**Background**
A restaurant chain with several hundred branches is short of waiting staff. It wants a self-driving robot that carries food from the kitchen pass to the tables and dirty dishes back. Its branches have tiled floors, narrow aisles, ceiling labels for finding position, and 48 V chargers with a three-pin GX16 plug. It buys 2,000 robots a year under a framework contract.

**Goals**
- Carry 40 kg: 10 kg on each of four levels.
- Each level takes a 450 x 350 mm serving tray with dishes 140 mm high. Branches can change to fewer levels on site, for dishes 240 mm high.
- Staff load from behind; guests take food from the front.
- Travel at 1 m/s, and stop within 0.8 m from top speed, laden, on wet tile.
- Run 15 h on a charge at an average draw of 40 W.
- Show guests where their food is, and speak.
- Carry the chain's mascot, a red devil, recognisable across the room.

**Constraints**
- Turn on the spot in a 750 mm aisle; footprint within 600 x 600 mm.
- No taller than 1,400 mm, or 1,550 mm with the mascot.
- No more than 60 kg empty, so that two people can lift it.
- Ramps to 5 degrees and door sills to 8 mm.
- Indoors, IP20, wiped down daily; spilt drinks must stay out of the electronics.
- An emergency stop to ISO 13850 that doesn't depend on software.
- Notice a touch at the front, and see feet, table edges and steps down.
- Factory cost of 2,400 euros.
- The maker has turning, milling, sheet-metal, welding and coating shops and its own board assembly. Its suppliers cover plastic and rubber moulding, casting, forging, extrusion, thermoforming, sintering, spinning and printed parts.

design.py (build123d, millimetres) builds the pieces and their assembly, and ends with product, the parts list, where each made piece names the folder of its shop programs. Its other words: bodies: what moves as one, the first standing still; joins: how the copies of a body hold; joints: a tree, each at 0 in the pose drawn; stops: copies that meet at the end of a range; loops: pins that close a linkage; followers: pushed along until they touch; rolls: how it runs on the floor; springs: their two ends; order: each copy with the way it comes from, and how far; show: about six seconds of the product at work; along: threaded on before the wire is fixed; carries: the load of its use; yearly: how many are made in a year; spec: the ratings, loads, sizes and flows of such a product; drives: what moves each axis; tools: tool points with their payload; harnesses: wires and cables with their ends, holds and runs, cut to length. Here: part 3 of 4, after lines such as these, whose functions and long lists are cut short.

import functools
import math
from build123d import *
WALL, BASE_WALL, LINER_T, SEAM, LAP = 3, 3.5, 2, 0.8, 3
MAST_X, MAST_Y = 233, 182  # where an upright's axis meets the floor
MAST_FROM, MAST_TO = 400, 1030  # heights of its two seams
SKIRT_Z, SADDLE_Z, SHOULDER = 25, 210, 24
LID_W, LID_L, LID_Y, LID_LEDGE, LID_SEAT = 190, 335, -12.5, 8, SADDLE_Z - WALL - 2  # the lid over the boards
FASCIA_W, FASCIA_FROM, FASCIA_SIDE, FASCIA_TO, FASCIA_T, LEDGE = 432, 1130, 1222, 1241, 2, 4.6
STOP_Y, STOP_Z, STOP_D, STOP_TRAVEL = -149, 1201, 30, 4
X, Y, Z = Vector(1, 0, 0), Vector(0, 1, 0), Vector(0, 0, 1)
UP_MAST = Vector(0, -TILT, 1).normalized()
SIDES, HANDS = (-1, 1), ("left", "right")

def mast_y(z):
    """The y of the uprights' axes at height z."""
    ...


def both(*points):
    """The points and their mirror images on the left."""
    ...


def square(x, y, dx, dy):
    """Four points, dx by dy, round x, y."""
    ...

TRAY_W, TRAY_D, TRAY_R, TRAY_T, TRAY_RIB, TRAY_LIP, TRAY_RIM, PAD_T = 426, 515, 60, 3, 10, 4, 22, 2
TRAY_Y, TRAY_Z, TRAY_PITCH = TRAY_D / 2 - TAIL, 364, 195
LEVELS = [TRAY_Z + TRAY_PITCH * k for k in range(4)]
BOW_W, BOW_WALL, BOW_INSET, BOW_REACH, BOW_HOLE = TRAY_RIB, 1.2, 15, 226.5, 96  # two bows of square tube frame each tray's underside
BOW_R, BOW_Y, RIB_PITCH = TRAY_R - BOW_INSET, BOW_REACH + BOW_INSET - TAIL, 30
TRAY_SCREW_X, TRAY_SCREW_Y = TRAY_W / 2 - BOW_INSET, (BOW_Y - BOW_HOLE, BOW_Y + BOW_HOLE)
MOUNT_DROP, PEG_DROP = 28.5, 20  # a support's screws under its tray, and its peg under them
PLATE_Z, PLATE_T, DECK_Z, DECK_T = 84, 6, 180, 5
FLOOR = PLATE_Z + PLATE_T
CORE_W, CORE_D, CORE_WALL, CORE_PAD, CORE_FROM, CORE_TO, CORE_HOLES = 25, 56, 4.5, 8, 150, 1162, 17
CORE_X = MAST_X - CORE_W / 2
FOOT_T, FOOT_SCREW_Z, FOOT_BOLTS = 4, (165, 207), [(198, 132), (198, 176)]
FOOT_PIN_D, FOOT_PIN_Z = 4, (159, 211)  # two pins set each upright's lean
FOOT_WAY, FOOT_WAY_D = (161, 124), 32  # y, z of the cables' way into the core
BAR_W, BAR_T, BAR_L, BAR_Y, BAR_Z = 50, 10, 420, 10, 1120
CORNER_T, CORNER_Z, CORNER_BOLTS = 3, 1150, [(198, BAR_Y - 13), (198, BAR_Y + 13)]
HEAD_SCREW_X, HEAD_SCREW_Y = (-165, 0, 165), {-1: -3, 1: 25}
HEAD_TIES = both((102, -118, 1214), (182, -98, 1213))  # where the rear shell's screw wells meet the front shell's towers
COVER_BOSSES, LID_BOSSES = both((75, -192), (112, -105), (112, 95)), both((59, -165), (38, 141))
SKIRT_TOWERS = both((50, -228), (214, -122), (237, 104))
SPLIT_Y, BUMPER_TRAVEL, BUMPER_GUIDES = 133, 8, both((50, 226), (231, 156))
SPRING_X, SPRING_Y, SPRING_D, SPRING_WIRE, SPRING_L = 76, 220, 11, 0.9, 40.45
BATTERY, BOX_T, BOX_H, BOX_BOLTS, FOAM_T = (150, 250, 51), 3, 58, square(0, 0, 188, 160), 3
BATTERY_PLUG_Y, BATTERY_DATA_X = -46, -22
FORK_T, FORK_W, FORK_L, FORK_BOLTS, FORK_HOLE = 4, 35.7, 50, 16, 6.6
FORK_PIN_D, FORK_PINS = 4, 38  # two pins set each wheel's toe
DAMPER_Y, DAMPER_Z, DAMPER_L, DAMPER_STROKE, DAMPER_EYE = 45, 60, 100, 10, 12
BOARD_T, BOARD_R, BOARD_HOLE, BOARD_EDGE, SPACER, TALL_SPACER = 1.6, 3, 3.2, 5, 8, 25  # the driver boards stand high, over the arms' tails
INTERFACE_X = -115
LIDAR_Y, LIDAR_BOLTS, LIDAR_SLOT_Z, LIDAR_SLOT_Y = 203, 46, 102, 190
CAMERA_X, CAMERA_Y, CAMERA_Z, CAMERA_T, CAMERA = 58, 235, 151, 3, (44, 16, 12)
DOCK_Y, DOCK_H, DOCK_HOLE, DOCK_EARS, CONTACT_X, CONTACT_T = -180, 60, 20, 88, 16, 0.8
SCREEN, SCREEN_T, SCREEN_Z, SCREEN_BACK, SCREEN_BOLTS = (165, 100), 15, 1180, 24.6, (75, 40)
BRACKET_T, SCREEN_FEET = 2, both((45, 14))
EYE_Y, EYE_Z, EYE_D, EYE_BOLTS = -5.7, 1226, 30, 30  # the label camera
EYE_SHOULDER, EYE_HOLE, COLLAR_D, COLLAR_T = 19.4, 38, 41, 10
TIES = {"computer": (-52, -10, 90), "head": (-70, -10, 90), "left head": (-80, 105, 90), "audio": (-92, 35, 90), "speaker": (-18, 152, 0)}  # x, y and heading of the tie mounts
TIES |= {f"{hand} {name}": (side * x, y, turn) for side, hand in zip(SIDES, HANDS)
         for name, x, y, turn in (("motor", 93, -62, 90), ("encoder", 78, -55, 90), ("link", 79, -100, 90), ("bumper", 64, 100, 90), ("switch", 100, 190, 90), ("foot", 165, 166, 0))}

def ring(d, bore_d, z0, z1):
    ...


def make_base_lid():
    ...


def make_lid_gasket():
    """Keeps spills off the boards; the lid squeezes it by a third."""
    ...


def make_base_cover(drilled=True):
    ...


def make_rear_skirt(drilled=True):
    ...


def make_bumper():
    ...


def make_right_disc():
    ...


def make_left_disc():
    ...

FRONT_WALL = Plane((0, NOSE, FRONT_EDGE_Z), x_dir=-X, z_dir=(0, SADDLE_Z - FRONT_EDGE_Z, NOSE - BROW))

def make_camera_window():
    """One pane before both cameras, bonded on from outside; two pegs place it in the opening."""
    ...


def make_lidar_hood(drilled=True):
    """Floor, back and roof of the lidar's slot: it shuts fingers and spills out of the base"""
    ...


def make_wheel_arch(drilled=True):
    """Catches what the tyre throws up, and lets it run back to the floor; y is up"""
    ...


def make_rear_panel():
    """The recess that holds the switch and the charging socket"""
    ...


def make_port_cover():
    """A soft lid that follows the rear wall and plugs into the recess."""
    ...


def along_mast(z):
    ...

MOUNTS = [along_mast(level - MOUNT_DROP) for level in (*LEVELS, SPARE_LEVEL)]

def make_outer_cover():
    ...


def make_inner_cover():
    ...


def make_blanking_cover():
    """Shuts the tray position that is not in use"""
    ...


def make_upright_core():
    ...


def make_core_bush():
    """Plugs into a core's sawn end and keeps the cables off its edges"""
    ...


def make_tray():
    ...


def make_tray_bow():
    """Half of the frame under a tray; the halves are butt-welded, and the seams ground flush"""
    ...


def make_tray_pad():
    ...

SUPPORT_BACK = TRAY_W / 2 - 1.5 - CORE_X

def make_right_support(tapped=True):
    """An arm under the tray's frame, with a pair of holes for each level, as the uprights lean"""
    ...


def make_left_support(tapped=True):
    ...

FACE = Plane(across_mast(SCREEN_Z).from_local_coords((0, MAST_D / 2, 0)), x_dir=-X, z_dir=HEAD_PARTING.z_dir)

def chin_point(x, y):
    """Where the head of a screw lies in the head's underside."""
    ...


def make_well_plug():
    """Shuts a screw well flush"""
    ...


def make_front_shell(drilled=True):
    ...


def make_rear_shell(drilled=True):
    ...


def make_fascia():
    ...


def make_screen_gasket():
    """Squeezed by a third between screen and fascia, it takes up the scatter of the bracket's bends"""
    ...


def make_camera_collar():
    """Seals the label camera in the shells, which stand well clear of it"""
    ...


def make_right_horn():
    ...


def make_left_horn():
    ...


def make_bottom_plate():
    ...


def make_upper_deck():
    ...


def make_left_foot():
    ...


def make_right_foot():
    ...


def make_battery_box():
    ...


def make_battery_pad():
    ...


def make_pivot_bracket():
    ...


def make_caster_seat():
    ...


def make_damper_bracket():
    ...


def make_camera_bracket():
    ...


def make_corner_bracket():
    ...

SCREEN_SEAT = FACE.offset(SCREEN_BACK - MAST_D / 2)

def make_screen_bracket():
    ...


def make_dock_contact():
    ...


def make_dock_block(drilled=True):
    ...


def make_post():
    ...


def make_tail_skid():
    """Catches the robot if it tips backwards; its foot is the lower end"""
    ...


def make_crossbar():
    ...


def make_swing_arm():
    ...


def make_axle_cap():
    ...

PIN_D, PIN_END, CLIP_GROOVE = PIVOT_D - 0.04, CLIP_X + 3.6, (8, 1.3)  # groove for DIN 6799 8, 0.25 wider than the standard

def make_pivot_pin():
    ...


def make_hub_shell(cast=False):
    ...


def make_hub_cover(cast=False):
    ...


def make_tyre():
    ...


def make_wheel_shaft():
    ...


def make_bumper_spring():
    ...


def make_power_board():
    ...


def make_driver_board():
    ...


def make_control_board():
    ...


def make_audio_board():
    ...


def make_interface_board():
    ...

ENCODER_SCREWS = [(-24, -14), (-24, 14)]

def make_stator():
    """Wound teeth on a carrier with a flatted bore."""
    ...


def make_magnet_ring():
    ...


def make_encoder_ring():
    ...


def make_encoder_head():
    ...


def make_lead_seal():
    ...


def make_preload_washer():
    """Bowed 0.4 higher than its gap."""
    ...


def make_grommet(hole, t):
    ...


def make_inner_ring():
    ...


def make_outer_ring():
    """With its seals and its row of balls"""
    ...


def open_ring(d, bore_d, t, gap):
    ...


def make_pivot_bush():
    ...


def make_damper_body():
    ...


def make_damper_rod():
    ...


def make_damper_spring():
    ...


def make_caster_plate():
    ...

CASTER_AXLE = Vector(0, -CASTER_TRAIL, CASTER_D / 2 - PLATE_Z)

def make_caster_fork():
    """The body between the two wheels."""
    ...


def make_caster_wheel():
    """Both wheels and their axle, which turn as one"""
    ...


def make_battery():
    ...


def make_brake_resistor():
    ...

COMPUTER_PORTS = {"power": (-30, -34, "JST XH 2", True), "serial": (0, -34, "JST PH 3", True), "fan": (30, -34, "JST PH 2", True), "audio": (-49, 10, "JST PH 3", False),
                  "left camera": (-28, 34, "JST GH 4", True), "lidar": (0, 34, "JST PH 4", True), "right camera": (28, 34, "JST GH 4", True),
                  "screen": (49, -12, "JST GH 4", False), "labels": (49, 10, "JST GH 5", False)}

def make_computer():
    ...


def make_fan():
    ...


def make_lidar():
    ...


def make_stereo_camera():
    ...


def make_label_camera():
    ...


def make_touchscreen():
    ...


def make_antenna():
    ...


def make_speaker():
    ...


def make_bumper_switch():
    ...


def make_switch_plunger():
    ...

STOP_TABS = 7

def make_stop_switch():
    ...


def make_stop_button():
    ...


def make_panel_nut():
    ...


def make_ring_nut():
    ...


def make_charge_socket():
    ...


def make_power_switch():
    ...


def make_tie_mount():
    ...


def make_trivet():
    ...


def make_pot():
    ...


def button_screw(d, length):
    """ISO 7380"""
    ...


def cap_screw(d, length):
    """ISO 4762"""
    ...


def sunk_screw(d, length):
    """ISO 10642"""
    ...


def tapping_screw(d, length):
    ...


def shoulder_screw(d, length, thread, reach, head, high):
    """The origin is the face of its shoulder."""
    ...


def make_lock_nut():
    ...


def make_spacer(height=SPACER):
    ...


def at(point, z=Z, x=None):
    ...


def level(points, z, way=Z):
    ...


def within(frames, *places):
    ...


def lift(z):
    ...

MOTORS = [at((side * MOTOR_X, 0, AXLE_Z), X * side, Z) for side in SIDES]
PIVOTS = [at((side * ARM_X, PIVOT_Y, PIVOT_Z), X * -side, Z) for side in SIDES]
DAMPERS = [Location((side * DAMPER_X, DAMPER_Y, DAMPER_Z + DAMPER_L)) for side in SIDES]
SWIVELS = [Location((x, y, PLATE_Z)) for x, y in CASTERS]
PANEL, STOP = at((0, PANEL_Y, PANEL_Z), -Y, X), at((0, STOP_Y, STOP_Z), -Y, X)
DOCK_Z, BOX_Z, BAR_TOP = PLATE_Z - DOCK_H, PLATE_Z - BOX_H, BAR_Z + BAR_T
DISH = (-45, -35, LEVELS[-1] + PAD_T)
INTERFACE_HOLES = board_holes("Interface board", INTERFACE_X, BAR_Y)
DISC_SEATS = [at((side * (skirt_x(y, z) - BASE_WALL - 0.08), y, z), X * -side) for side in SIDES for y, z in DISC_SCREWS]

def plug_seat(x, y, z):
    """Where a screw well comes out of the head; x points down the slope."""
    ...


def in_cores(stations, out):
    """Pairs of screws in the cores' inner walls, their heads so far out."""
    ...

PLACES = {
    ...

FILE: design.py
    "Base cover screw": level(COVER_BOSSES, DECK_Z, -Z), "Camera window": [FRONT_WALL.offset(0.1).location], "Port cover": [PANEL],
    "Lid gasket": [lift(LID_SEAT)], "Lid screw": level(LID_BOSSES, SADDLE_Z),
    "Skirt screw": level(SKIRT_TOWERS, PLATE_Z - 3.64, -Z),
    "Bumper screw": level(BUMPER_GUIDES, PLATE_Z, -Z),
    "Bumper spring": [at((side * SPRING_X, SPRING_Y, PLATE_Z + PLATE_T / 2), Y) for side in SIDES],
    "Disc washer": DISC_SEATS, "Disc screw": within(DISC_SEATS, lift(0.8)),
    "Crossbar": [Location((0, BAR_Y, BAR_Z))],
    "Corner bracket": [at((side * CORE_X, BAR_Y, BAR_TOP), Z, X * -side) for side in SIDES],
    "Crossbar screw": level(both(*CORNER_BOLTS), BAR_TOP + CORNER_T), "Corner screw": in_cores([along_mast(CORNER_Z)], CORNER_T),
    "Screen bracket": [SCREEN_SEAT.offset(-BRACKET_T).location], "Screen bracket screw": level(SCREEN_FEET, BAR_TOP + BRACKET_T),
    "Touchscreen": [SCREEN_SEAT.location], "Screen screw": within([SCREEN_SEAT.location], *level(square(0, 0, *SCREEN_BOLTS), -BRACKET_T, -Z)),
    "Label camera": [Location((0, EYE_Y, EYE_Z))], "Label camera screw": level(both((EYE_BOLTS / 2, EYE_Y)), EYE_Z - BRACKET_T, -Z),
    "Spacer": level(INTERFACE_HOLES, BAR_TOP), "Interface board": [Location((INTERFACE_X, BAR_Y, BAR_TOP + SPACER))],
    "Interface screw": level(INTERFACE_HOLES, BAR_TOP + SPACER + BOARD_T),
    "Antenna": [FACE.location * at((-130, 0, -LEDGE), -Z, X)],
    "Front shell screw": [at(chin_point(x, HEAD_SCREW_Y[1]), -Z) for x in HEAD_SCREW_X], "Rear shell screw": [at(chin_point(x, HEAD_SCREW_Y[-1]), -Z) for x in HEAD_SCREW_X],
    "Head tie screw": [at((x, y - WALL, z), -Y) for x, y, z in HEAD_TIES], "Well plug": [plug_seat(*point) for point in HEAD_TIES],
    "Fascia": [FACE.offset(-FASCIA_T).location], "Screen gasket": [SCREEN_SEAT.offset(SCREEN_T - 2.6).location], "Camera collar": [Location((0, EYE_Y, EYE_Z + EYE_SHOULDER))],
    "Stop switch": [STOP], "Stop button": [STOP], "Stop switch nut": [STOP * lift(-WALL - 3)],
    "Left tray support": [Location((-CORE_X, mast_y(z - MOUNT_DROP), z - MOUNT_DROP)) for z in LEVELS],
    "Right tray support": [Location((CORE_X, mast_y(z - MOUNT_DROP), z - MOUNT_DROP)) for z in LEVELS],
    "Support screw": [place for s in MOUNTS[:-1] for place in in_cores([s], 3 - SUPPORT_BACK)],
    **{name: [Location((0, TRAY_Y, z)) for z in LEVELS] for name in ("Tray", "Tray pad")},
    "Tray bow": [Location((0, BOW_Y, z - TRAY_T - BOW_W / 2), turn) for z in LEVELS for turn in (0, 180)],
    "Tray screw": [at((side * TRAY_SCREW_X, y, z)) for z in LEVELS for side in SIDES for y in TRAY_SCREW_Y],
    "Trivet": [Location(DISH)], "Pot": [Location(DISH) * lift(30)],
}


def placed(name, piece):
    return [place * piece for place in PLACES[name]]


if __name__ == "__main__":
    assembly = Compound(children=[
        *placed("Bottom plate", make_bottom_plate()),  # Bottom plate
        *placed("Upper deck", make_upper_deck()),  # Upper deck
        *placed("Tail skid", make_tail_skid()),  # Tail skid
        *placed("Post", make_post()),  # Post
        *placed("Left foot", make_left_foot()),  # Left foot
        *placed("Right foot", make_right_foot()),  # Right foot
        *placed("Battery box", make_battery_box()),  # Battery box
        *placed("Battery pad", make_battery_pad()),  # Battery pad
        *placed("Pivot bracket", make_pivot_bracket()),  # Pivot bracket
        *placed("Swing arm", make_swing_arm()),  # Swing arm
        *placed("Caster seat", make_caster_seat()),  # Caster seat
        *placed("Pivot pin", make_pivot_pin()),  # Pivot pin
        *placed("Axle cap", make_axle_cap()),  # Axle cap
        *placed("Damper bracket", make_damper_bracket()),  # Damper bracket
        *placed("Wheel shaft", make_wheel_shaft()),  # Wheel shaft
        *placed("Hub shell", make_hub_shell()),  # Hub shell
        *placed("Hub cover", make_hub_cover()),  # Hub cover
        *placed("Tyre", make_tyre()),  # Tyre
        *placed("Dock block", make_dock_block()),  # Dock block
        *placed("Dock contact", make_dock_contact()),  # Dock contact
        *placed("Camera bracket", make_camera_bracket()),  # Camera bracket
        *placed("Rear panel", make_rear_panel()),  # Rear panel
        *placed("Port cover", make_port_cover()),  # Port cover
        *placed("Power board", make_power_board()),  # Power board
        *placed("Driver board", make_driver_board()),  # Driver board
        *placed("Control board", make_control_board()),  # Control board
        *placed("Audio board", make_audio_board()),  # Audio board
        *placed("Interface board", make_interface_board()),  # Interface board
        *placed("Base cover", make_base_cover()),  # Base cover
        *placed("Base lid", make_base_lid()),  # Base lid
        *placed("Lid gasket", make_lid_gasket()),  # Lid gasket
        *placed("Camera window", make_camera_window()),  # Camera window
        *placed("Lidar hood", make_lidar_hood()),  # Lidar hood
        *placed("Wheel arch", make_wheel_arch()),  # Wheel arch
        *placed("Rear skirt", make_rear_skirt()),  # Rear skirt
        *placed("Bumper", make_bumper()),  # Bumper
        *placed("Bumper spring", make_bumper_spring()),  # Bumper spring
        *placed("Left disc", make_left_disc()),  # Left disc
        *placed("Right disc", make_right_disc()),  # Right disc
        *placed("Upright core", make_upright_core()),  # Upright core
        *placed("Core bush", make_core_bush()),  # Core bush
        *placed("Inner upright cover", make_inner_cover()),  # Inner upright cover
        *placed("Outer upright cover", make_outer_cover()),  # Outer upright cover
        *placed("Blanking cover", make_blanking_cover()),  # Blanking cover
        *placed("Crossbar", make_crossbar()),  # Crossbar
        *placed("Corner bracket", make_corner_bracket()),  # Corner bracket
        *placed("Screen bracket", make_screen_bracket()),  # Screen bracket
        *placed("Front head shell", make_front_shell()),  # Front head shell
        *placed("Rear head shell", make_rear_shell()),  # Rear head shell
        *placed("Well plug", make_well_plug()),  # Well plug
        *placed("Fascia", make_fascia()),  # Fascia
        *placed("Screen gasket", make_screen_gasket()),  # Screen gasket
        *placed("Camera collar", make_camera_collar()),  # Camera collar
        *placed("Left horn", make_left_horn()),  # Left horn
        *placed("Right horn", make_right_horn()),  # Right horn
        *placed("Left tray support", make_left_support()),  # Left tray support
        *placed("Right tray support", make_right_support()),  # Right tray support
        *placed("Tray bow", make_tray_bow()),  # Tray bow
        *placed("Tray", make_tray()),  # Tray
        *placed("Tray pad", make_tray_pad()),  # Tray pad
        *placed("Stator", make_stator()),  # Stator
        *placed("Magnet ring", make_magnet_ring()),  # Magnet ring
        *placed("Encoder head", make_encoder_head()),  # Encoder head
        *placed("Encoder ring", make_encoder_ring()),  # Encoder ring
        *placed("Lead seal", make_lead_seal()),  # Lead seal
        *placed("Preload washer", make_preload_washer()),  # Preload washer
        *placed("Grommet", make_grommet(DOCK_HOLE, PLATE_T)),  # Grommet
        *placed("Foot grommet", make_grommet(FOOT_WAY_D, FOOT_T)),  # Foot grommet
        *placed("Bearing inner ring", make_inner_ring()),  # Bearing inner ring
        *placed("Bearing outer ring", make_outer_ring()),  # Bearing outer ring
        *placed("Pivot clip", open_ring(16, CLIP_GROOVE[0], 1, 6.5)),  # Pivot clip
        *placed("Pivot bush", make_pivot_bush()),  # Pivot bush
        *placed("Damper body", make_damper_body()),  # Damper body
        *placed("Damper rod", make_damper_rod()),  # Damper rod
        *placed("Damper spring", make_damper_spring()),  # Damper spring
        *placed("Caster plate", make_caster_plate()),  # Caster plate
        *placed("Caster fork", make_caster_fork()),  # Caster fork
        *placed("Caster wheel", make_caster_wheel()),  # Caster wheel
        *placed("Battery", make_battery()),  # Battery
        *placed("Brake resistor", make_brake_resistor()),  # Brake resistor
        *placed("Computer", make_computer()),  # Computer
        *placed("Fan", make_fan()),  # Fan
        *placed("Lidar", make_lidar()),  # Lidar
        *placed("Stereo camera", make_stereo_camera()),  # Stereo camera
        *placed("Label camera", make_label_camera()),  # Label camera
        *placed("Touchscreen", make_touchscreen()),  # Touchscreen
        *placed("Antenna", make_antenna()),  # Antenna
        *placed("Speaker", make_speaker()),  # Speaker
        *placed("Bumper switch", make_bumper_switch()),  # Bumper switch
        *placed("Switch plunger", make_switch_plunger()),  # Switch plunger
        *placed("Stop switch", make_stop_switch()),  # Stop switch
        *placed("Stop button", make_stop_button()),  # Stop button
        *placed("Stop switch nut", make_ring_nut()),  # Stop switch nut
        *placed("Charge socket", make_charge_socket()),  # Charge socket
        *placed("Socket nut", make_panel_nut()),  # Socket nut
        *placed("Power switch", make_power_switch()),  # Power switch
        *placed("Tie mount", make_tie_mount()),  # Tie mount
        *placed("Spacer", make_spacer()),  # Spacer
        *placed("Trivet", make_trivet()),  # Trivet
        *placed("Pot", make_pot()),  # Pot
        *placed("Standoff", make_spacer()),  # Standoff
        *placed("Tall standoff", make_spacer(TALL_SPACER)),  # Tall standoff
        *placed("Damper nut", make_lock_nut()),  # Damper nut
        *placed("Foot pin", ring(FOOT_PIN_D, 2.4, 0, 2 * FOOT_T)),  # Foot pin
        *placed("Toe pin", ring(FORK_PIN_D, 2.4, 0, FORK_T + PLATE_T)),  # Toe pin
        *placed("Disc washer", ring(9, 3.2, 0, 0.8)),  # Disc washer
        *placed("Damper screw", shoulder_screw(8, DAMPER_EYE, 6, 11, 13, 5.5)),  # Damper screw
        *placed("Bumper screw", shoulder_screw(6, 4, 5, 6, 11, 3)),  # Bumper screw
        *placed("Caster screw", button_screw(5, 8)),  # Caster screw
        *placed("Pivot screw", button_screw(6, 10)),  # Pivot screw
        *placed("Encoder screw", button_screw(3, 6)),  # Encoder screw

        *placed("Hub screw", button_screw(4, 10)),  # Hub screw
        *placed("Damper bracket screw", button_screw(4, 10)),  # Damper bracket screw
        *placed("Battery box screw", button_screw(5, 10)),  # Battery box screw
        *placed("Dock screw", button_screw(4, 8)),  # Dock screw
        *placed("Resistor screw", button_screw(4, 8)),  # Resistor screw
        *placed("Arch screw", button_screw(4, 8)),  # Arch screw
        *placed("Hood screw", button_screw(4, 8)),  # Hood screw
        *placed("Post screw", button_screw(6, 16)),  # Post screw
        *placed("Deck screw", button_screw(6, 16)),  # Deck screw
        *placed("Skid screw", button_screw(6, 16)),  # Skid screw
        *placed("Foot screw", button_screw(6, 10)),  # Foot screw
        *placed("Board screw", button_screw(3, 6)),  # Board screw
        *placed("Lidar screw", button_screw(3, 12)),  # Lidar screw
        *placed("Speaker screw", button_screw(3, 6)),  # Speaker screw
        *placed("Switch screw", button_screw(3, 16)),  # Switch screw
        *placed("Camera screw", button_screw(3, 8)),  # Camera screw
        *placed("Camera bracket screw", button_screw(3, 8)),  # Camera bracket screw
        *placed("Panel screw", button_screw(4, 8)),  # Panel screw
        *placed("Lower core screw", button_screw(6, 12)),  # Lower core screw
        *placed("Upper core screw", button_screw(6, 16)),  # Upper core screw
        *placed("Skirt screw", button_screw(4, 10)),  # Skirt screw
        *placed("Crossbar screw", button_screw(5, 12)),  # Crossbar screw
        *placed("Corner screw", button_screw(5, 12)),  # Corner screw
        *placed("Screen bracket screw", button_screw(4, 10)),  # Screen bracket screw
        *placed("Screen screw", button_screw(3, 6)),  # Screen screw
        *placed("Label camera screw", button_screw(3, 6)),  # Label camera screw
        *placed("Interface screw", button_screw(3, 6)),  # Interface screw
        *placed("Support screw", button_screw(5, 20)),  # Support screw
        *placed("Cap screw", cap_screw(6, 25)),  # Cap screw
        *placed("Front shell screw", sunk_screw(4, 16)),  # Front shell screw
        *placed("Rear shell screw", sunk_screw(4, 16)),  # Rear shell screw
        *placed("Tray screw", sunk_screw(4, 20)),  # Tray screw
        *placed("Seat screw", sunk_screw(6, 16)),  # Seat screw
        *placed("Lid screw", sunk_screw(4, 30)),  # Lid screw
        *placed("Contact screw", tapping_screw(2.9, 9.5)),  # Contact screw
        *placed("Upright cover screw", tapping_screw(3.5, 19)),  # Upright cover screw
        *placed("Base cover screw", tapping_screw(4.2, 16)),  # Base cover screw
        *placed("Head tie screw", tapping_screw(4.2, 16)),  # Head tie screw
        *placed("Disc screw", tapping_screw(2.9, 8)),  # Disc screw
    ])


# ---- The product
def made(folder, material, finish):
    return {"folder": folder, "material": material, "finish": finish}


def bought(name, finish, grams, **more):
    return {"bought": name, "finish": finish, "grams": grams, **more}


def tapped(points, d, mouth, end):
    return [{"male": False, "d": d, "pitch": 0.5, "from": [x, y, mouth], "to": [x, y, end]} for x, y in points]


def hex_spacer(height, grams):
    stud = {"male": True, "d": 3, "pitch": 0.5, "from": [0, 0, 0], "to": [0, 0, -6]}
    return bought(f"hexagon spacer M3x{height}, male and female", "brass", grams, threads=[*tapped([(0, 0)], 3, height, height - 6), stud])


def panel_thread(male, z0, z1):
    return {"male": male, "d": 16, "pitch": 1, "from": [0, 0, z0], "to": [0, 0, z1]}


WHITE, GREY = "#eeeeec plastic", "#474d4d plastic"
MOTOR = "frameless outer-rotor brushless motor 124x22 with N38SH magnets, 48 V 150 W, 5 N m at 3.6 A, 13 N m peak"
ENCODER = "magnetic ring encoder 4096 lines with three Hall sensors for commutation, 5 V"
DAMPER = "coil-over shock absorber 100 mm, stroke 20 between rubber buffers, spring 1.5 N/mm, free length 75"  # it calms the rocker; its light spring presses with 18 N
CASTER = "twin-wheel swivel castor 75 mm, 84 high, soft polyurethane tread, 60 kg"
COMPUTER = "single-board navigation computer with heat sink and fan, 12 V 12 W"
MICROSWITCH = "overtravel plunger microswitch, normally closed, opens at 1.5 of 9 mm, 30 V 1 A"
STOP_UNIT = "emergency stop switch 16 mm, latching, two normally closed contacts with direct opening, 30 V 3 A"
PIECES = {
    "Bottom plate": made("bottom_plate", "mild steel S235", "black paint"),
    "Upper deck": made("upper_deck", "mild steel S235", "black paint"),
    "Post": made("post", "free-cutting steel 11SMnPb30", "zinc steel"),
    "Tail skid": made("tail_skid", "acetal (POM)", "black plastic"),
    "Left foot": made("left_foot", "mild steel S235", "zinc steel"),
    "Right foot": made("right_foot", "mild steel S235", "zinc steel"),
    "Battery box": made("battery_box", "steel DC01", "black paint"),
    "Battery pad": made("battery_pad", "foam", "black foam"),
    "Pivot bracket": made("pivot_bracket", "mild steel S235", "zinc steel"),
    "Swing arm": made("swing_arm", "mild steel S235", "zinc steel"),
    "Caster seat": made("caster_seat", "mild steel S235", "zinc steel"),
    "Pivot pin": made("pivot_pin", "steel C45", "blackened steel"),
    "Axle cap": made("axle_cap", "structural steel S355", "zinc steel"),
    "Damper bracket": made("damper_bracket", "mild steel S235", "zinc steel"),
    "Wheel shaft": made("wheel_shaft", "steel C45", "blackened steel"),
    "Hub shell": made("hub_shell", "aluminium A380", "aluminium"),
    "Hub cover": made("hub_cover", "aluminium A380", "aluminium"),
    "Tyre": made("tyre", "rubber NR", "black rubber"),
    "Dock block": made("dock_block", "PC-ABS V0", "black plastic"),
    "Dock contact": made("dock_contact", "brass C260", "nickel"),
    "Camera bracket": made("camera_bracket", "steel DC01", "zinc steel"),
    "Rear panel": made("rear_panel", "ABS V0", GREY),
    "Port cover": made("port_cover", "TPE", "#4d5454 plastic"),
    "Power board": made("power_board", "FR4", "green plastic"),
    "Driver board": made("driver_board", "FR4", "green plastic"),
    "Control board": made("control_board", "FR4", "green plastic"),
    "Audio board": made("audio_board", "FR4", "green plastic"),
    "Interface board": made("interface_board", "FR4", "green plastic"),
    "Base cover": made("base_cover", "ABS V0", WHITE),
    "Base lid": made("base_lid", "ABS V0", WHITE),
    "Lid gasket": made("lid_gasket", "foam", "white foam"),
    "Camera window": made("camera_window", "PC", "#15151a plastic"),
    "Lidar hood": made("lidar_hood", "ABS V0", "black plastic"),
    "Wheel arch": made("wheel_arch", "ABS V0", "black plastic"),
    "Rear skirt": made("rear_skirt", "ABS V0", GREY),
    "Bumper": made("bumper", "ABS V0", GREY),
    "Bumper spring": made("bumper_spring", "stainless steel 304", "stainless steel"),
    "Left disc": made("left_disc", "ABS", WHITE),
    "Right disc": made("right_disc", "ABS", WHITE),
    "Upright core": made("upright_core", "aluminium 6063-T6", "aluminium"),
    "Core bush": made("core_bush", "TPE", "black plastic"),
    "Inner upright cover": made("inner_cover", "ABS", WHITE),
    "Outer upright cover": made("outer_cover", "ABS", WHITE),
    "Blanking cover": made("blanking_cover", "TPE", WHITE),
    "Crossbar": made("crossbar", "aluminium 6061-T6", "aluminium"),
    "Corner bracket": made("corner_bracket", "mild steel S235", "zinc steel"),
    "Screen bracket": made("screen_bracket", "steel DC01", "zinc steel"),
    "Front head shell": made("front_shell", "ABS", WHITE),
    "Rear head shell": made("rear_shell", "ABS", WHITE),  # a ring 60 mm across round the stop button is masked and painted yellow
    "Well plug": made("well_plug", "TPE", WHITE),
    "Fascia": made("fascia", "PC", "#141414 plastic"),
    "Screen gasket": made("screen_gasket", "foam", "black foam"),
    "Camera collar": made("camera_collar", "foam", "black foam"),
    "Left horn": made("left_horn", "ABS", "#d0121c plastic"),
    "Right horn": made("right_horn", "ABS", "#d0121c plastic"),
    "Left tray support": made("left_support", "aluminium A380", "black paint"),
    "Right tray support": made("right_support", "aluminium A380", "black paint"),
    "Tray bow": made("tray_bow", "mild steel S235", "black paint"),
    "Tray": made("tray", "ABS", "#2a1c1e plastic"),
    "Tray pad": made("tray_pad", "silicone", "#992436 plastic"),
    "Stator": bought(MOTOR, "copper", 1150, threads=tapped(ENCODER_SCREWS, 3, -2, 2)),
    "Magnet ring": bought(MOTOR, "steel", 280),
    "Encoder head": bought(ENCODER, "green plastic", 6),
    "Encoder ring": bought(ENCODER, "black plastic", 10),
    "Lead seal": bought("two-hole cable sealing insert 9 mm", "black rubber", 0.4, material="rubber NBR"),
    "Grommet": bought("cable grommet for a 20 mm hole in 6 mm plate", "black rubber", 2, material="rubber EPDM"),
    "Foot grommet": bought("cable grommet for a 32 mm hole in 4 mm plate", "black rubber", 3, material="rubber EPDM"),
    "Preload washer": bought("curved spring washer 17.3x22x0.3", "blackened steel", 0.3, material="spring steel", flexible=True),
    "Bearing inner ring": {"bought": "BEARING 6003"},
    "Bearing outer ring": {"bought": "BEARING 6003"},
    "Pivot clip": {"bought": "DIN6799 8"},
    "Pivot bush": bought("flanged polymer bush 10x12x10", "#d9c98a plastic", 1, material="acetal (POM)"),
    "Damper body": bought(DAMPER, "aluminium", 70),
    "Damper rod": bought(DAMPER, "chrome", 40),
    "Damper spring": bought(DAMPER, "red paint", 38, material="spring steel"),
    "Caster plate": bought(CASTER, "zinc steel", 80),
    "Caster fork": bought(CASTER, "zinc steel", 150),
    "Caster wheel": bought(CASTER, "grey plastic", 140),
    "Battery": bought("lithium-ion battery pack 48 V 14 Ah 13S4P of 3.5 Ah cells with BMS protection and thermistor, XT60 socket and serial data socket", "#24508f plastic", 4000),
    "Brake resistor": bought("aluminium-housed brake resistor 27 ohm 50 W with a 70 C normally closed thermostat and a 150 C thermal fuse, with leads", "aluminium", 60),
    "Computer": bought(COMPUTER, "#1d4030 plastic", 130),
    "Fan": bought(COMPUTER, "black plastic", 15),  # comes screwed to the heat sink, and its rotor turns
    "Lidar": bought("2D lidar 5 V 2 W", "black plastic", 190, threads=tapped(square(0, 0, LIDAR_BOLTS, LIDAR_BOLTS), 3, 0, 8)),
    "Stereo camera": bought("stereo depth camera 90 deg wide and 70 deg high, USB 5 V 1.5 W", "black plastic", 20, threads=tapped(both((15, 0)), 3, -CAMERA[2], 6 - CAMERA[2])),
    "Label camera": bought("infrared label camera 120 deg with lamp and window, USB 5 V 2 W", "black plastic", 55, threads=tapped(both((EYE_BOLTS / 2, 0)), 3, 0, 6)),
    "Touchscreen": bought("7 inch 1024x600 touch panel computer with Wi-Fi, 12 V 6 W", "#1c55c8 plastic", 330, threads=tapped(square(0, 0, *SCREEN_BOLTS), 3, 0, 6)),
    "Antenna": bought("self-adhesive 2.4 GHz antenna", "black plastic", 1),
    "Speaker": bought("speaker 40 mm 8 ohm 2 W", "black plastic", 35),
    "Bumper switch": bought(MICROSWITCH, "black plastic", 7),
    "Switch plunger": bought(MICROSWITCH, "red plastic", 0.3),
    "Stop switch": bought(STOP_UNIT, "black plastic", 14, threads=[panel_thread(True, 0, -12)]),
    "Stop button": bought(STOP_UNIT, "#7d1424 plastic", 6),
    "Stop switch nut": bought("slotted fixing ring M16x1, for a tube key", "nickel", 3, threads=[panel_thread(False, 0, 3)]),
    "Charge socket": bought("GX16 panel socket, 3 pins, 125 V 7 A", "nickel", 12, threads=[panel_thread(True, 0, -9)]),
    "Socket nut": bought("panel nut M16x1", "nickel", 3, threads=[panel_thread(False, 0, 3)]),
    "Power switch": bought("snap-in rocker switch 21x15, 60 V DC 3 A", "black plastic", 5, material="PA6"),
    "Tie mount": bought("self-adhesive cable tie mount 14x14", "white plastic", 0.6, material="PA6"),
    "Spacer": hex_spacer(SPACER, 1.8),
    "Trivet": bought("wooden pot stand", "mahogany", 500, material="mahogany", prop=True),
    "Pot": bought("clay pot with lid", "#1e1a1a paint", 1300, material="ceramic", prop=True),
    "Standoff": hex_spacer(SPACER, 1.8),
    "Tall standoff": hex_spacer(TALL_SPACER, 5.5),
    "Damper nut": {"bought": "ISO7040 M6"},
    "Foot pin": bought("spring pin ISO 8752 4x8", "blackened steel", 0.5, material="spring steel"),
    "Toe pin": bought("spring pin ISO 8752 4x10", "blackened steel", 0.6, material="spring steel"),
    "Disc washer": bought("wide washer ISO 7093 3.2x9", "zinc steel", 0.3),
    "Damper screw": bought("shoulder screw ISO 7379 8x12 M6", "blackened steel", 12, threads=[{"male": True, "d": 6, "pitch": 1, "from": [0, 0, 0], "to": [0, 0, -11]}]),
    "Bumper screw": bought("low-head shoulder screw 6x4 M5", "stainless steel", 4, threads=[{"male": True, "d": 5, "pitch": 0.8, "from": [0, 0, 0], "to": [0, 0, -6]}]),
    # every machine screw has a locking patch
    "Caster screw": {"bought": "ISO7380 M5x8"},
    "Pivot screw": {"bought": "ISO7380 M6x10"},
    "Encoder screw": {"bought": "ISO7380 M3x6"},
    "Hub screw": {"bought": "ISO7380 M4x10"},
    "Damper bracket screw": {"bought": "ISO7380 M4x10"},
    "Battery box screw": {"bought": "ISO7380 M5x10"},
    "Dock screw": {"bought": "ISO7380 M4x8"},
    "Resistor screw": {"bought": "ISO7380 M4x8"},
    "Arch screw": {"bought": "ISO7380 M4x8"},
    "Hood screw": {"bought": "ISO7380 M4x8"},
    "Post screw": {"bought": "ISO7380 M6x16"},
    "Deck screw": {"bought": "ISO7380 M6x16"},
    "Skid screw": {"bought": "ISO7380 M6x16"},
    "Foot screw": {"bought": "ISO7380 M6x10"},
    "Board screw": {"bought": "ISO7380 M3x6"},
    "Lidar screw": {"bought": "ISO7380 M3x12"},
    "Speaker screw": {"bought": "ISO7380 M3x6"},
    "Switch screw": {"bought": "ISO7380 M3x16"},
    "Camera screw": {"bought": "ISO7380 M3x8"},
    "Camera bracket screw": {"bought": "ISO7380 M3x8"},
    "Panel screw": {"bought": "ISO7380 M4x8"},
    "Lower core screw": {"bought": "ISO7380 M6x12"},
    "Upper core screw": {"bought": "ISO7380 M6x16"},
    "Skirt screw": {"bought": "ISO7380 M4x10"},
    "Crossbar screw": {"bought": "ISO7380 M5x12"},
    "Corner screw": {"bought": "ISO7380 M5x12"},
    "Screen bracket screw": {"bought": "ISO7380 M4x10"},
    "Screen screw": {"bought": "ISO7380 M3x6"},
    "Label camera screw": {"bought": "ISO7380 M3x6"},
    "Interface screw": {"bought": "ISO7380 M3x6"},
    "Support screw": {"bought": "ISO7380 M5x20"},
    "Cap screw": {"bought": "ISO4762 M6x25"},
    "Front shell screw": {"bought": "ISO10642 M4x16"},
    "Rear shell screw": {"bought": "ISO10642 M4x16"},
    "Tray screw": {"bought": "ISO10642 M4x20"},
    "Seat screw": {"bought": "ISO10642 M6x16"},
    "Lid screw": {"bought": "ISO10642 M4x30", "finish": "white paint"},
    "Contact screw": {"bought": "TAPPING 2.9x9.5"},
    "Upright cover screw": {"bought": "TAPPING 3.5x19"},
    "Base cover screw": {"bought": "TAPPING 4.2x16"},
    "Head tie screw": {"bought": "TAPPING 4.2x16"},
    "Disc screw": {"bought": "TAPPING 2.9x8"},
}


def every(*names):
    return [f"{name}-{k + 1}" for name in names for k in range(len(PLACES[name]))]


def share(k, *names, of=2):
    """The k-th share of each piece's copies: of two, 0 is the left side and 1 the right."""
    return [copy for name in names for n in [len(PLACES[name]) // of] for copy in every(name)[k * n:(k + 1) * n]]


def put(copies, way=None, travel=60):
    return {"put": [copies] if isinstance(copies, str) else copies, **({} if way is None else {"from": way, "travel": travel})}


def fit(copies, travel=25):
    """Steps that bring copies in along their own z."""
    ways = {}
    for copy in copies:
        name, _, number = copy.rpartition("-")
        ways.setdefault(tuple(round(c, 5) + 0 for c in PLACES[name][int(number) - 1].z_axis.direction), []).append(copy)
    return [put(some, way, travel) for way, some in ways.items()]


def group(name, first, steps, way, travel=100):
    return [{"group": name, "steps": [put(first), *steps]}, put("@" + name, way, travel)]


def joined(a, b, how):
    """Each copy of a to its share of the copies of b."""
    return [[copy, every(b)[k * len(PLACES[b]) // len(PLACES[a])], how] for k, copy in enumerate(every(a))]


def caster(k):
    return [put(share(k, "Caster plate", "Caster fork", "Caster wheel", of=4), -Z), *fit(share(k, "Caster screw", of=4), 95)]


def drive_unit(k, hand):
    """The order in which a hub motor is built, clamped to its arm and hung in."""
    out, own = X * SIDES[k], functools.partial(share, k)
    inboard, outboard = ([f"Bearing {name} ring-{2 * k + n}" for name in ("inner", "outer")] for n in (1, 2))
    motor = [*group(f"{hand} stator", own("Stator"), [put(own("Encoder head"), -out), *fit(own("Encoder screw"))], out), put(own("Lead seal"), -out),
             *group(f"{hand} hub cover", own("Hub cover"), [put(inboard, out), put(own("Encoder ring"), out)], -out), put(own("Preload washer"), out),
             *group(f"{hand} hub", own("Hub shell"), [put(outboard, -out), put(own("Magnet ring"), -out), put(own("Tyre"), out)], out), *fit(own("Hub screw"))]
    arm = [*fit(own("Pivot bush")), put(own("Caster seat"), -Z), *fit(own("Seat screw")), *group(f"{hand} motor", own("Wheel shaft"), motor, Z), *fit(own("Axle cap")), *fit(own("Cap screw")),
           put(own("Damper body", "Damper rod", "Damper spring"), -out), *fit(own("Damper screw")[:1])]
    return [*group(f"{hand} drive", own("Swing arm"), arm, -Z, 150), *fit(own("Pivot pin"), 45), put(own("Pivot clip"), -Z, 25),
            put(own("Damper bracket"), Z), *fit(own("Damper screw")[1:]), *fit(own("Damper nut"), 12), *caster(2 * k), *caster(2 * k + 1)]


def tray_level(k):
    own = functools.partial(share, k, of=len(LEVELS))
    return [put(own("Left tray support"), X), put(own("Right tray support"), -X), *fit(own("Support screw")),
            {"group": f"tray frame {k + 1}", "steps": [put(own("Tray bow")[:1]), put(own("Tray bow")[1:], -Y)]}, {"put": [f"@tray frame {k + 1}"], "path": [Z * 5, Y * -600]},
            {"put": own("Tray"), "path": [Z * 15, Y * -600]}, *fit(own("Tray screw")), {"put": own("Tray pad"), "path": [Z * 30, Y * -600]}]


ORDER = [
    put("Bottom plate-1"), *fit(every("Standoff", "Tall standoff", "Grommet")),
    put(every("Pivot bracket"), -Z), *fit(every("Toe pin")), *fit(every("Pivot screw")), *drive_unit(0, "left"), *drive_unit(1, "right"),
    put(every("Tail skid"), -Z), *fit(every("Skid screw")),
    put(every("Post", "Left foot", "Right foot", "Lidar", "Speaker", "Tie mount", "Brake resistor", "Wheel arch"), Z, 100), *(put(share(k, "Bumper switch", "Switch plunger"), Z) for k in range(2)),
    *fit(every("Post screw", "Foot screw", "Lidar screw", "Speaker screw", "Switch screw", "Resistor screw", "Arch screw", "Foot grommet")),
    *group("battery", "Battery box-1", [put(share(0, "Battery pad"), Z), put("Battery-1", Z), put(share(1, "Battery pad"), Z)], -Z), *fit(every("Battery box screw")),
    *group("dock", "Dock block-1", [put(every("Dock contact"), -Z), *fit(every("Contact screw"))], -Z), *fit(every("Dock screw")),
    put(every("Power board", "Driver board", "Control board", "Audio board"), Z), put(every("Computer", "Fan"), Z), *fit(every("Board screw")),
    put("Lidar hood-1", Y, 100), *fit(every("Hood screw")),
    *(step for k, hand in enumerate(HANDS) for step in group(f"{hand} core", share(k, "Upright core"), fit(share(k, "Core bush")), UP_MAST)),
    *fit(every("Foot pin")), *fit(every("Lower core screw")),
    *group("deck", "Upper deck-1", [
        *(step for k, hand in enumerate(HANDS) for step in group(f"{hand} camera", share(k, "Camera bracket"), fit(share(k, "Stereo camera", "Camera screw")), -Z)),
        *fit(every("Camera bracket screw")),
        *group("rear panel", "Rear panel-1", [*fit(every("Power switch", "Charge socket"), 45), put("Socket nut-1", Y)], -Y), *fit(every("Panel screw"))], Z),
    *fit(every("Deck screw", "Damper bracket screw", "Upper core screw")),
    put("Base cover-1", UP_MAST, 1100), *fit(every("Base cover screw", "Camera window")),
    *group("head frame", "Crossbar-1", [
        put(every("Corner bracket", "Spacer"), Z), *fit(every("Crossbar screw")), put("Interface board-1", Z), *fit(every("Interface screw")),
        *group("screen", "Screen bracket-1", [*fit(every("Touchscreen", "Label camera")), *fit(every("Screen screw", "Label camera screw", "Screen gasket", "Camera collar"))], Z),
        *fit(every("Screen bracket screw"))], Z),
    *fit(every("Corner screw")),
    *group("face", "Front head shell-1", fit(["Antenna-1", "Fascia-1"]), Y, 200), *fit(every("Front shell screw")),
    *group("back of head", "Rear head shell-1", [put(every("Stop switch", "Stop button"), -Y), put("Stop switch nut-1", Y)], -Y, 200), *fit(every("Rear shell screw")),
    *fit(every("Head tie screw"), 45), *fit(every("Well plug")),
    *(put(share(k, name), X * way * SIDES[k]) for k in range(2) for name, way in (("Outer upright cover", 1), ("Inner upright cover", -1), ("Blanking cover", -1))),
    *fit(every("Upright cover screw")), put("Lid gasket-1", Z), put("Base lid-1", Z), *fit(every("Lid screw")),
    put(every("Bumper spring"), Y), put("Bumper-1", -Z, 220), *fit(every("Bumper screw"), 70),
    *group("rear skirt", "Rear skirt-1", [put("Left disc-1", -X), put("Right disc-1", X), *fit(every("Disc washer")), *fit(every("Disc screw"))], -Z, 220),
    *fit(every("Skirt screw"), 70), put("Port cover-1", -Y),
    *(step for k in range(len(LEVELS)) for step in tray_level(k)),
    put(every("Left horn", "Right horn"), Z), {"put": ["Trivet-1"], "path": [Z * 10, Y * -400]}, {"put": ["Pot-1"], "path": [Z * 15, Y * -400]},
]
JOINS = [join for a, b, how in (
    ("Battery pad", "Battery", "glue"), ("Stator", "Wheel shaft", "glue"), ("Tie mount", "Bottom plate", "glue"), ("Lead seal", "Wheel shaft", "press"),
    ("Pivot bush", "Swing arm", "press"), ("Grommet", "Bottom plate", "snap"), ("Magnet ring", "Hub shell", "glue"), ("Tyre", "Hub shell", "glue"),
    ("Encoder ring", "Hub cover", "glue"), ("Power switch", "Rear panel", "snap"), ("Port cover", "Rear panel", "press"), ("Camera window", "Base cover", "glue"), ("Lid gasket", "Base cover", "glue"),
    ("Blanking cover", "Inner upright cover", "snap"), ("Fascia", "Front head shell", "glue"), ("Antenna", "Front head shell", "glue"),
    ("Screen gasket", "Touchscreen", "glue"), ("Camera collar", "Label camera", "glue"), ("Foot pin", "Upright core", "press"), ("Core bush", "Upright core", "press"),
    ("Toe pin", "Bottom plate", "press"), ("Toe pin", "Pivot bracket", "press"), ("Well plug", "Rear head shell", "press"),
    ("Left horn", "Rear head shell", "glue"), ("Right horn", "Rear head shell", "glue"), ("Tray pad", "Tray", "rests"), ("Pot", "Trivet", "rests")) for join in joined(a, b, how)]
JOINS += [["Trivet-1", "Tray pad-4", "rests"]] + [[f"Bearing outer ring-{2 * k + n}", f"{seat}-{k + 1}", "press"] for k in range(2) for n, seat in ((1, "Hub cover"), (2, "Hub shell"))]
JOINS += [[f"Bearing inner ring-{2 * k + 1}", f"Wheel shaft-{k + 1}", "press"] for k in range(2)]
JOINS += [[copy, foot, how] for k, foot in enumerate(every("Left foot", "Right foot")) for name, how in (("Foot pin", "press"), ("Foot grommet", "snap")) for copy in share(k, name)]
JOINS += [[*share(k, "Tray bow", of=len(LEVELS)), "weld"] for k in range(len(LEVELS))]  # TIG, in a jig that holds the four holes

SWING = 5  # degrees each way: the drive wheel stands 10 mm above or below the line of its side's casters
BODIES = {"frame": ["Bottom plate-1"], "bumper": ["Bumper-1"], "stop button": ["Stop button-1"]}
JOINTS = [{"name": "bumper", "type": "slide", "on": "frame", "moves": "bumper", "at": [0, BUMPER_GUIDES[0][1], PLATE_Z], "axis": -Y, "range": [0, BUMPER_TRAVEL]},
          {"name": "stop button", "type": "slide", "on": "frame", "moves": "stop button", "at": STOP.position, "axis": Y, "range": [0, STOP_TRAVEL], "holds_by": ["Stop switch-1", "Stop button-1"]}]
STOPS = [{"joint": "bumper", "at": end, "between": ["Bumper-1", "Bumper screw-1"]} for end in (0, BUMPER_TRAVEL)]
LOOPS, SPRINGS, FOLLOWERS, DRIVES = [], [], [], []
for k, hand in enumerate(HANDS):
    arm, wheel, damper, rod, plunger = (f"{hand} {name}" for name in ("arm", "wheel", "damper", "damper rod", "plunger"))
    eye, seat = DAMPERS[k].position, PLACES["Bumper spring"][k].position
    BODIES |= {arm: share(k, "Swing arm", "Caster seat", "Seat screw", "Pivot bush", "Axle cap", "Cap screw", "Wheel shaft", "Lead seal", "Stator", "Encoder head", "Encoder screw", "Bearing inner ring") + share(k, "Damper screw")[:1],
               wheel: share(k, "Hub shell", "Hub cover", "Tyre", "Magnet ring", "Encoder ring", "Bearing outer ring", "Hub screw"),
               damper: share(k, "Damper body", "Damper spring"), rod: share(k, "Damper rod"), plunger: share(k, "Switch plunger")}
    JOINTS += [{"name": arm, "type": "hinge", "on": "frame", "moves": arm, "at": PIVOTS[k].position, "axis": X, "range": [-SWING, SWING]},
               {"name": wheel, "type": "hinge", "on": arm, "moves": wheel, "at": MOTORS[k].position, "axis": -X},
               {"name": damper, "type": "hinge", "on": "frame", "moves": damper, "at": eye, "axis": X},
               {"name": rod, "type": "slide", "on": damper, "moves": rod, "at": eye, "axis": Z, "range": [-DAMPER_STROKE, DAMPER_STROKE]},
               {"name": plunger, "type": "slide", "on": "frame", "moves": plunger, "at": PLACES["Switch plunger"][k].position, "axis": -Y, "range": [0, BUMPER_TRAVEL + 1]}]
    LOOPS += [{"between": [rod, arm], "at": eye - Z * DAMPER_L, "axis": X}]
    SPRINGS += [{"copy": f"Damper spring-{k + 1}", "from": [damper, eye - Z * 15], "to": [rod, eye - Z * 78]},
                {"copy": f"Bumper spring-{k + 1}", "from": ["frame", seat], "to": ["bumper", seat + Y * SPRING_L]}]
    FOLLOWERS += [{"joint": plunger, "between": [f"Switch plunger-{k + 1}", "Bumper-1"], "toward": -1}]
    # the drivers gather speed at 0.5 m/s2 at most; the front casters stay down to 0.59 m/s2 laden up a 5 degree ramp, and on the level to 1.5 laden and 2.5 empty
    DRIVES += [{"joint": wheel, "by": share(k, "Stator", "Magnet ring"), "rated": 5, "peak": 13, "speed": 835}]
for k, swivel in enumerate(SWIVELS):
    fork, roller = f"caster swivel {k + 1}", f"caster wheel {k + 1}"
    BODIES |= {fork: [f"Caster fork-{k + 1}"], roller: [f"Caster wheel-{k + 1}"]}
    carrier = "frame" if k % 2 else f"{HANDS[k // 2]} arm"
    BODIES[carrier] += share(k, "Caster plate", "Caster screw", of=4)
    JOINTS += [{"name": fork, "type": "hinge", "on": carrier, "moves": fork, "at": swivel.position, "axis": Z},
               {"name": roller, "type": "hinge", "on": fork, "moves": roller, "at": swivel.position + CASTER_AXLE, "axis": -X}]


# ---- Wiring
# Rail   Source                              Feeds
# 48 V   battery, 15 A fuse, bus switch      through a slow 5 A fuse each, the driver boards and their hub motors (3.6 A, 9.4 A peak); through 3 A, the brake resistor
# 48 V   2 A fuse, main switch               the converters; the pack is charged from socket or dock through two ideal diodes in series and a 7 A fuse
# 12 V   converter on the power board, 4 A   computer (1.6 A with its fan, lidar and three cameras), screen (0.5 A), stop loops, and while the bus is off the drivers' logic and sensors (0.3 A)
# 5 V    converter on the power board, 1.5 A control board with both bumper switches, audio board with both speakers
# The stop button opens two loops, each with its own contact and its own upright, and either cuts the drives without software.
# RUN (left upright, 12 V means run) opens the bus switch at once. HALT (right upright, ground means run) blocks each driver's PWM 1.5 s later. The control board compares them.
# Meanwhile the drivers brake: the current returns to the pack through the switch's body diode or, above 57.5 V, goes into the brake resistor, whose thermostat also breaks RUN.
# A relay on each driver then drops and shorts the windings, as it does whenever power or the controller fails.
# The charger's plug grounds INHIBIT, which also opens the bus switch. The control board reads INHIBIT, the dock's voltage, and the pack's current, charge and temperature.
HARNESSES = []


def harness(name, after, ends, runs, wires=(), holds=None, cables=()):
    HARNESSES.append({"name": name, "after": after, "ends": ends, "holds": holds or {}, "runs": runs, "wires": list(wires), "cables": list(cables)})


def header(board, ref, **more):
    return {"board": board, "ref": ref, **more}


def end(copy, by, point, out, row=X, **more):
    """An end on a bought unit, in that unit's own frame."""
    name, _, number = copy.rpartition("-")
    frame = Plane(PLACES[name][int(number) - 1])
    turn = lambda way: frame.from_local_coords(way) - frame.origin
    return {"on": copy, "by": by, "at": frame.from_local_coords(point), "out": turn(out), "row": turn(row), **more}


def port(name):
    x, y, plug, along_x = COMPUTER_PORTS[name]
    return end("Computer-1", plug, (x, y, BOARD_T + 6), Z, X if along_x else Y)


def stop_contact(side):
    return end("Stop switch-1", "spade 2.8", (0, side * STOP_TABS / 2, -34), -Z, pitch=STOP_TABS)


def tie(name, d, **more):
    """A tie round a bundle of diameter d, on the mount of that name."""
    x, y, turn = TIES[name]
    return {"tie": f"Tie mount-{list(TIES).index(name) + 1}", "at": [x, y, FLOOR + 5.2 + d / 2], "along": Y if turn else X, **more}


def on_bar(x, y, d):
    return {"tie": "Crossbar-1", "at": [x, y, BAR_TOP + 0.2 + d / 2], "along": X, "after": HEAD_ON}


def pin_to_pin(size, amps, nets, a="a", b="b"):
    """Wires between like pins of two ends; nets lists each net with its colour."""
    return [[net, f"{a}.{pin}", f"{b}.{pin}", f"{size} {colour}", amps] for pin, (net, colour) in enumerate(map(str.split, nets.split(",")), 1)]


def usb(a, b):
    return {"kind": "USB cable", "d": 3, "from": a, "to": b, "amps": 0.4}


def up_core(side):
    """Through the foot's grommet, up the core and out into the head."""
    duct = [[side * (MAST_X + 1), mast_y(z), z] for z in (CORE_FROM + 5, MAST_FROM, MAST_TO, CORE_TO - 5)]
    return [[side * (CORE_X - FOOT_T / 2), *FOOT_WAY], *duct, [side * 212, 8, 1182]]


POWER, CONTROL, AUDIO, INTERFACE = every("Power board", "Control board", "Audio board", "Interface board")
BOARDS_IN, DECK_ON, CORES_UP, HEAD_ON = "Board screw-1", "Deck screw-1", "Upper core screw-4", "Corner screw-4"
harness("Battery", BOARDS_IN, {"a": end("Battery-1", "XT60", (0, BATTERY_PLUG_Y, BATTERY[2] + 8), Z), "b": header(POWER, "J1")},
        [["a", 150, [0, -42, 145], [-2, -66, 176], [-4, -90, 150], "b"]], pin_to_pin("AWG14 silicone", 8.2, "GND black, BAT red"))  # long enough to lower the pack and unplug it
harness("Battery data", BOARDS_IN, {"a": end("Battery-1", "JST PH 3", (BATTERY_DATA_X, BATTERY_PLUG_Y, BATTERY[2] + 8), Z), "b": header(CONTROL, "J7", keyed="label")},
        [["a", 120, [-20, -44, 140], [-24, -22, 158], [-32, -4, 140], "b"]], pin_to_pin("AWG26", 0.01, "GND black, BMS_TX white, BMS_RX green"))
harness("Brake resistor", BOARDS_IN, {"a": end("Brake resistor-1", "lead", (-15, 13, 8), Y), "b": header(POWER, "J11")},
        [["a", 100, [-36, -172, 116], [-46, -152, 134], "b"]], pin_to_pin("AWG20 silicone", 2.1, "BRAKE red, CHOP white"))
harness("Thermostat", BOARDS_IN, {"a": end("Brake resistor-1", "lead", (-25, 13, 11), Y), "b": header(POWER, "J12")},
        [["a", 115, [-48, -176, 116], [-60, -148, 134], "b"]], [["RUN", "a.1", "b.1", "AWG26 silicone yellow", 0.01], ["COOL", "a.2", "b.3", "AWG26 silicone white", 0.01]])
harness("Dock", "Contact screw-1", {"plus": end("Dock contact-1", "spade 6.3", (0, 9.6, 7), Z), "minus": end("Dock contact-2", "spade 6.3", (0, 9.6, 7), Z),
                                    "b": header(POWER, "J4", after=BOARDS_IN, keyed="label")},
        [["plus", 45, "fork"], ["minus", 45, "fork"], ["fork", 110, [2, -178, 115], [12, -158, 138], "b"]],
        [["DOCK", "plus.1", "b.1", "AWG18 silicone red", 4], ["GND", "minus.1", "b.2", "AWG18 silicone black", 4]], {"fork": {"at": [0, DOCK_Y, PLATE_Z - 4], "along": Z}})
harness("Charge socket", "Socket nut-1", {"a": end("Charge socket-1", "solder", (0, 0, -14), -Z, pitch=4), "b": header(POWER, "J3", after=DECK_ON)},
        [["a", 108, [32, -170, 158], "b"]], pin_to_pin("AWG18 silicone", 4, "SOCKET red, GND black") + [["INHIBIT", "a.3", "b.3", "AWG22 silicone yellow", 0.01]])
harness("Main switch", "Socket nut-1", {"a": end("Power switch-1", "spade 4.8", (0, 0, -11), -Z, pitch=7), "b": header(POWER, "J2", after=DECK_ON)},
        [["a", 100, [-20, -165, 155], "b"]], pin_to_pin("AWG22", 1, "SWITCH red, +48V orange"))
harness("Control supply", BOARDS_IN, {"a": header(POWER, "J9"), "b": header(CONTROL, "J1")},
        [["a", 85, [22, -45, 130], "b"]], pin_to_pin("AWG24", 0.3, "+12V_DRIVE>+12V orange, GND black, +5V_OUT>+5V red, RUN_IN yellow, DOCKED white, INHIBIT blue, CHOP_IN green"))
harness("Computer supply", BOARDS_IN, {"a": header(POWER, "J7"), "b": port("power")},
        [["a", 85, [-36, -52, 122], "tie", 85, [-42, 32, 120], "b"]], pin_to_pin("AWG22", 1.6, "+12V_PC red, GND black"), {"tie": tie("computer", 3.1)})
harness("Serial link", BOARDS_IN, {"a": header(CONTROL, "J4"), "b": port("serial")}, [["a", 55, [0, 36, 126], "b"]], pin_to_pin("AWG26", 0.01, "GND black, TXD white, RXD green"))
harness("Fan", BOARDS_IN, {"a": end("Fan-1", "lead", (20, -10, 6), X, Y), "b": port("fan")}, [["a", 50, [34, 66, 126], "b"]], pin_to_pin("AWG28", 0.1, "FAN red, GND black"))
harness("Lidar", BOARDS_IN, {"a": end("Lidar-1", "lead", (0, -30, 12), -Y), "b": port("lidar")},
        [["a", 75, [0, 138, 124], "b"]], pin_to_pin("AWG26", 0.4, "+5V red, TXD white, RXD green, GND black"))
harness("Audio supply", BOARDS_IN, {"a": header(POWER, "J10"), "b": header(AUDIO, "J1")},
        [["a", 145, [-52, -50, 128], [-86, -5, 112], "tie", 130, [-100, 76, 104], [-140, 86, 124], "b"]], pin_to_pin("AWG24", 0.6, "+5V_OUT>+5V red, GND black"), {"tie": tie("audio", 2.8)})
harness("Audio line", BOARDS_IN, {"a": port("audio"), "b": header(AUDIO, "J2")},
        [{"via": ["a", 130, [-95, 110, 134], "b"], "cover": "twisted"}], pin_to_pin("AWG26", 0.01, "LINE_L white, GND black, LINE_R red"))
harness("Left speaker", BOARDS_IN, {"a": end("Speaker-1", "lead", (-12, 0, 13), -X, Y), "b": header(AUDIO, "J3", keyed="label")},
        [["a", 105, [-135, 152, 124], "b"]], pin_to_pin("AWG26", 0.4, "LP red, LN black"))
harness("Right speaker", BOARDS_IN, {"a": end("Speaker-2", "lead", (-12, 0, 13), -X, Y), "b": header(AUDIO, "J4", keyed="label")},
        [["a", 85, "tie", 145, [-66, 146, 116], [-115, 152, 128], "b"]], pin_to_pin("AWG26", 0.4, "RP red, RN black"), {"tie": tie("speaker", 1.9)})
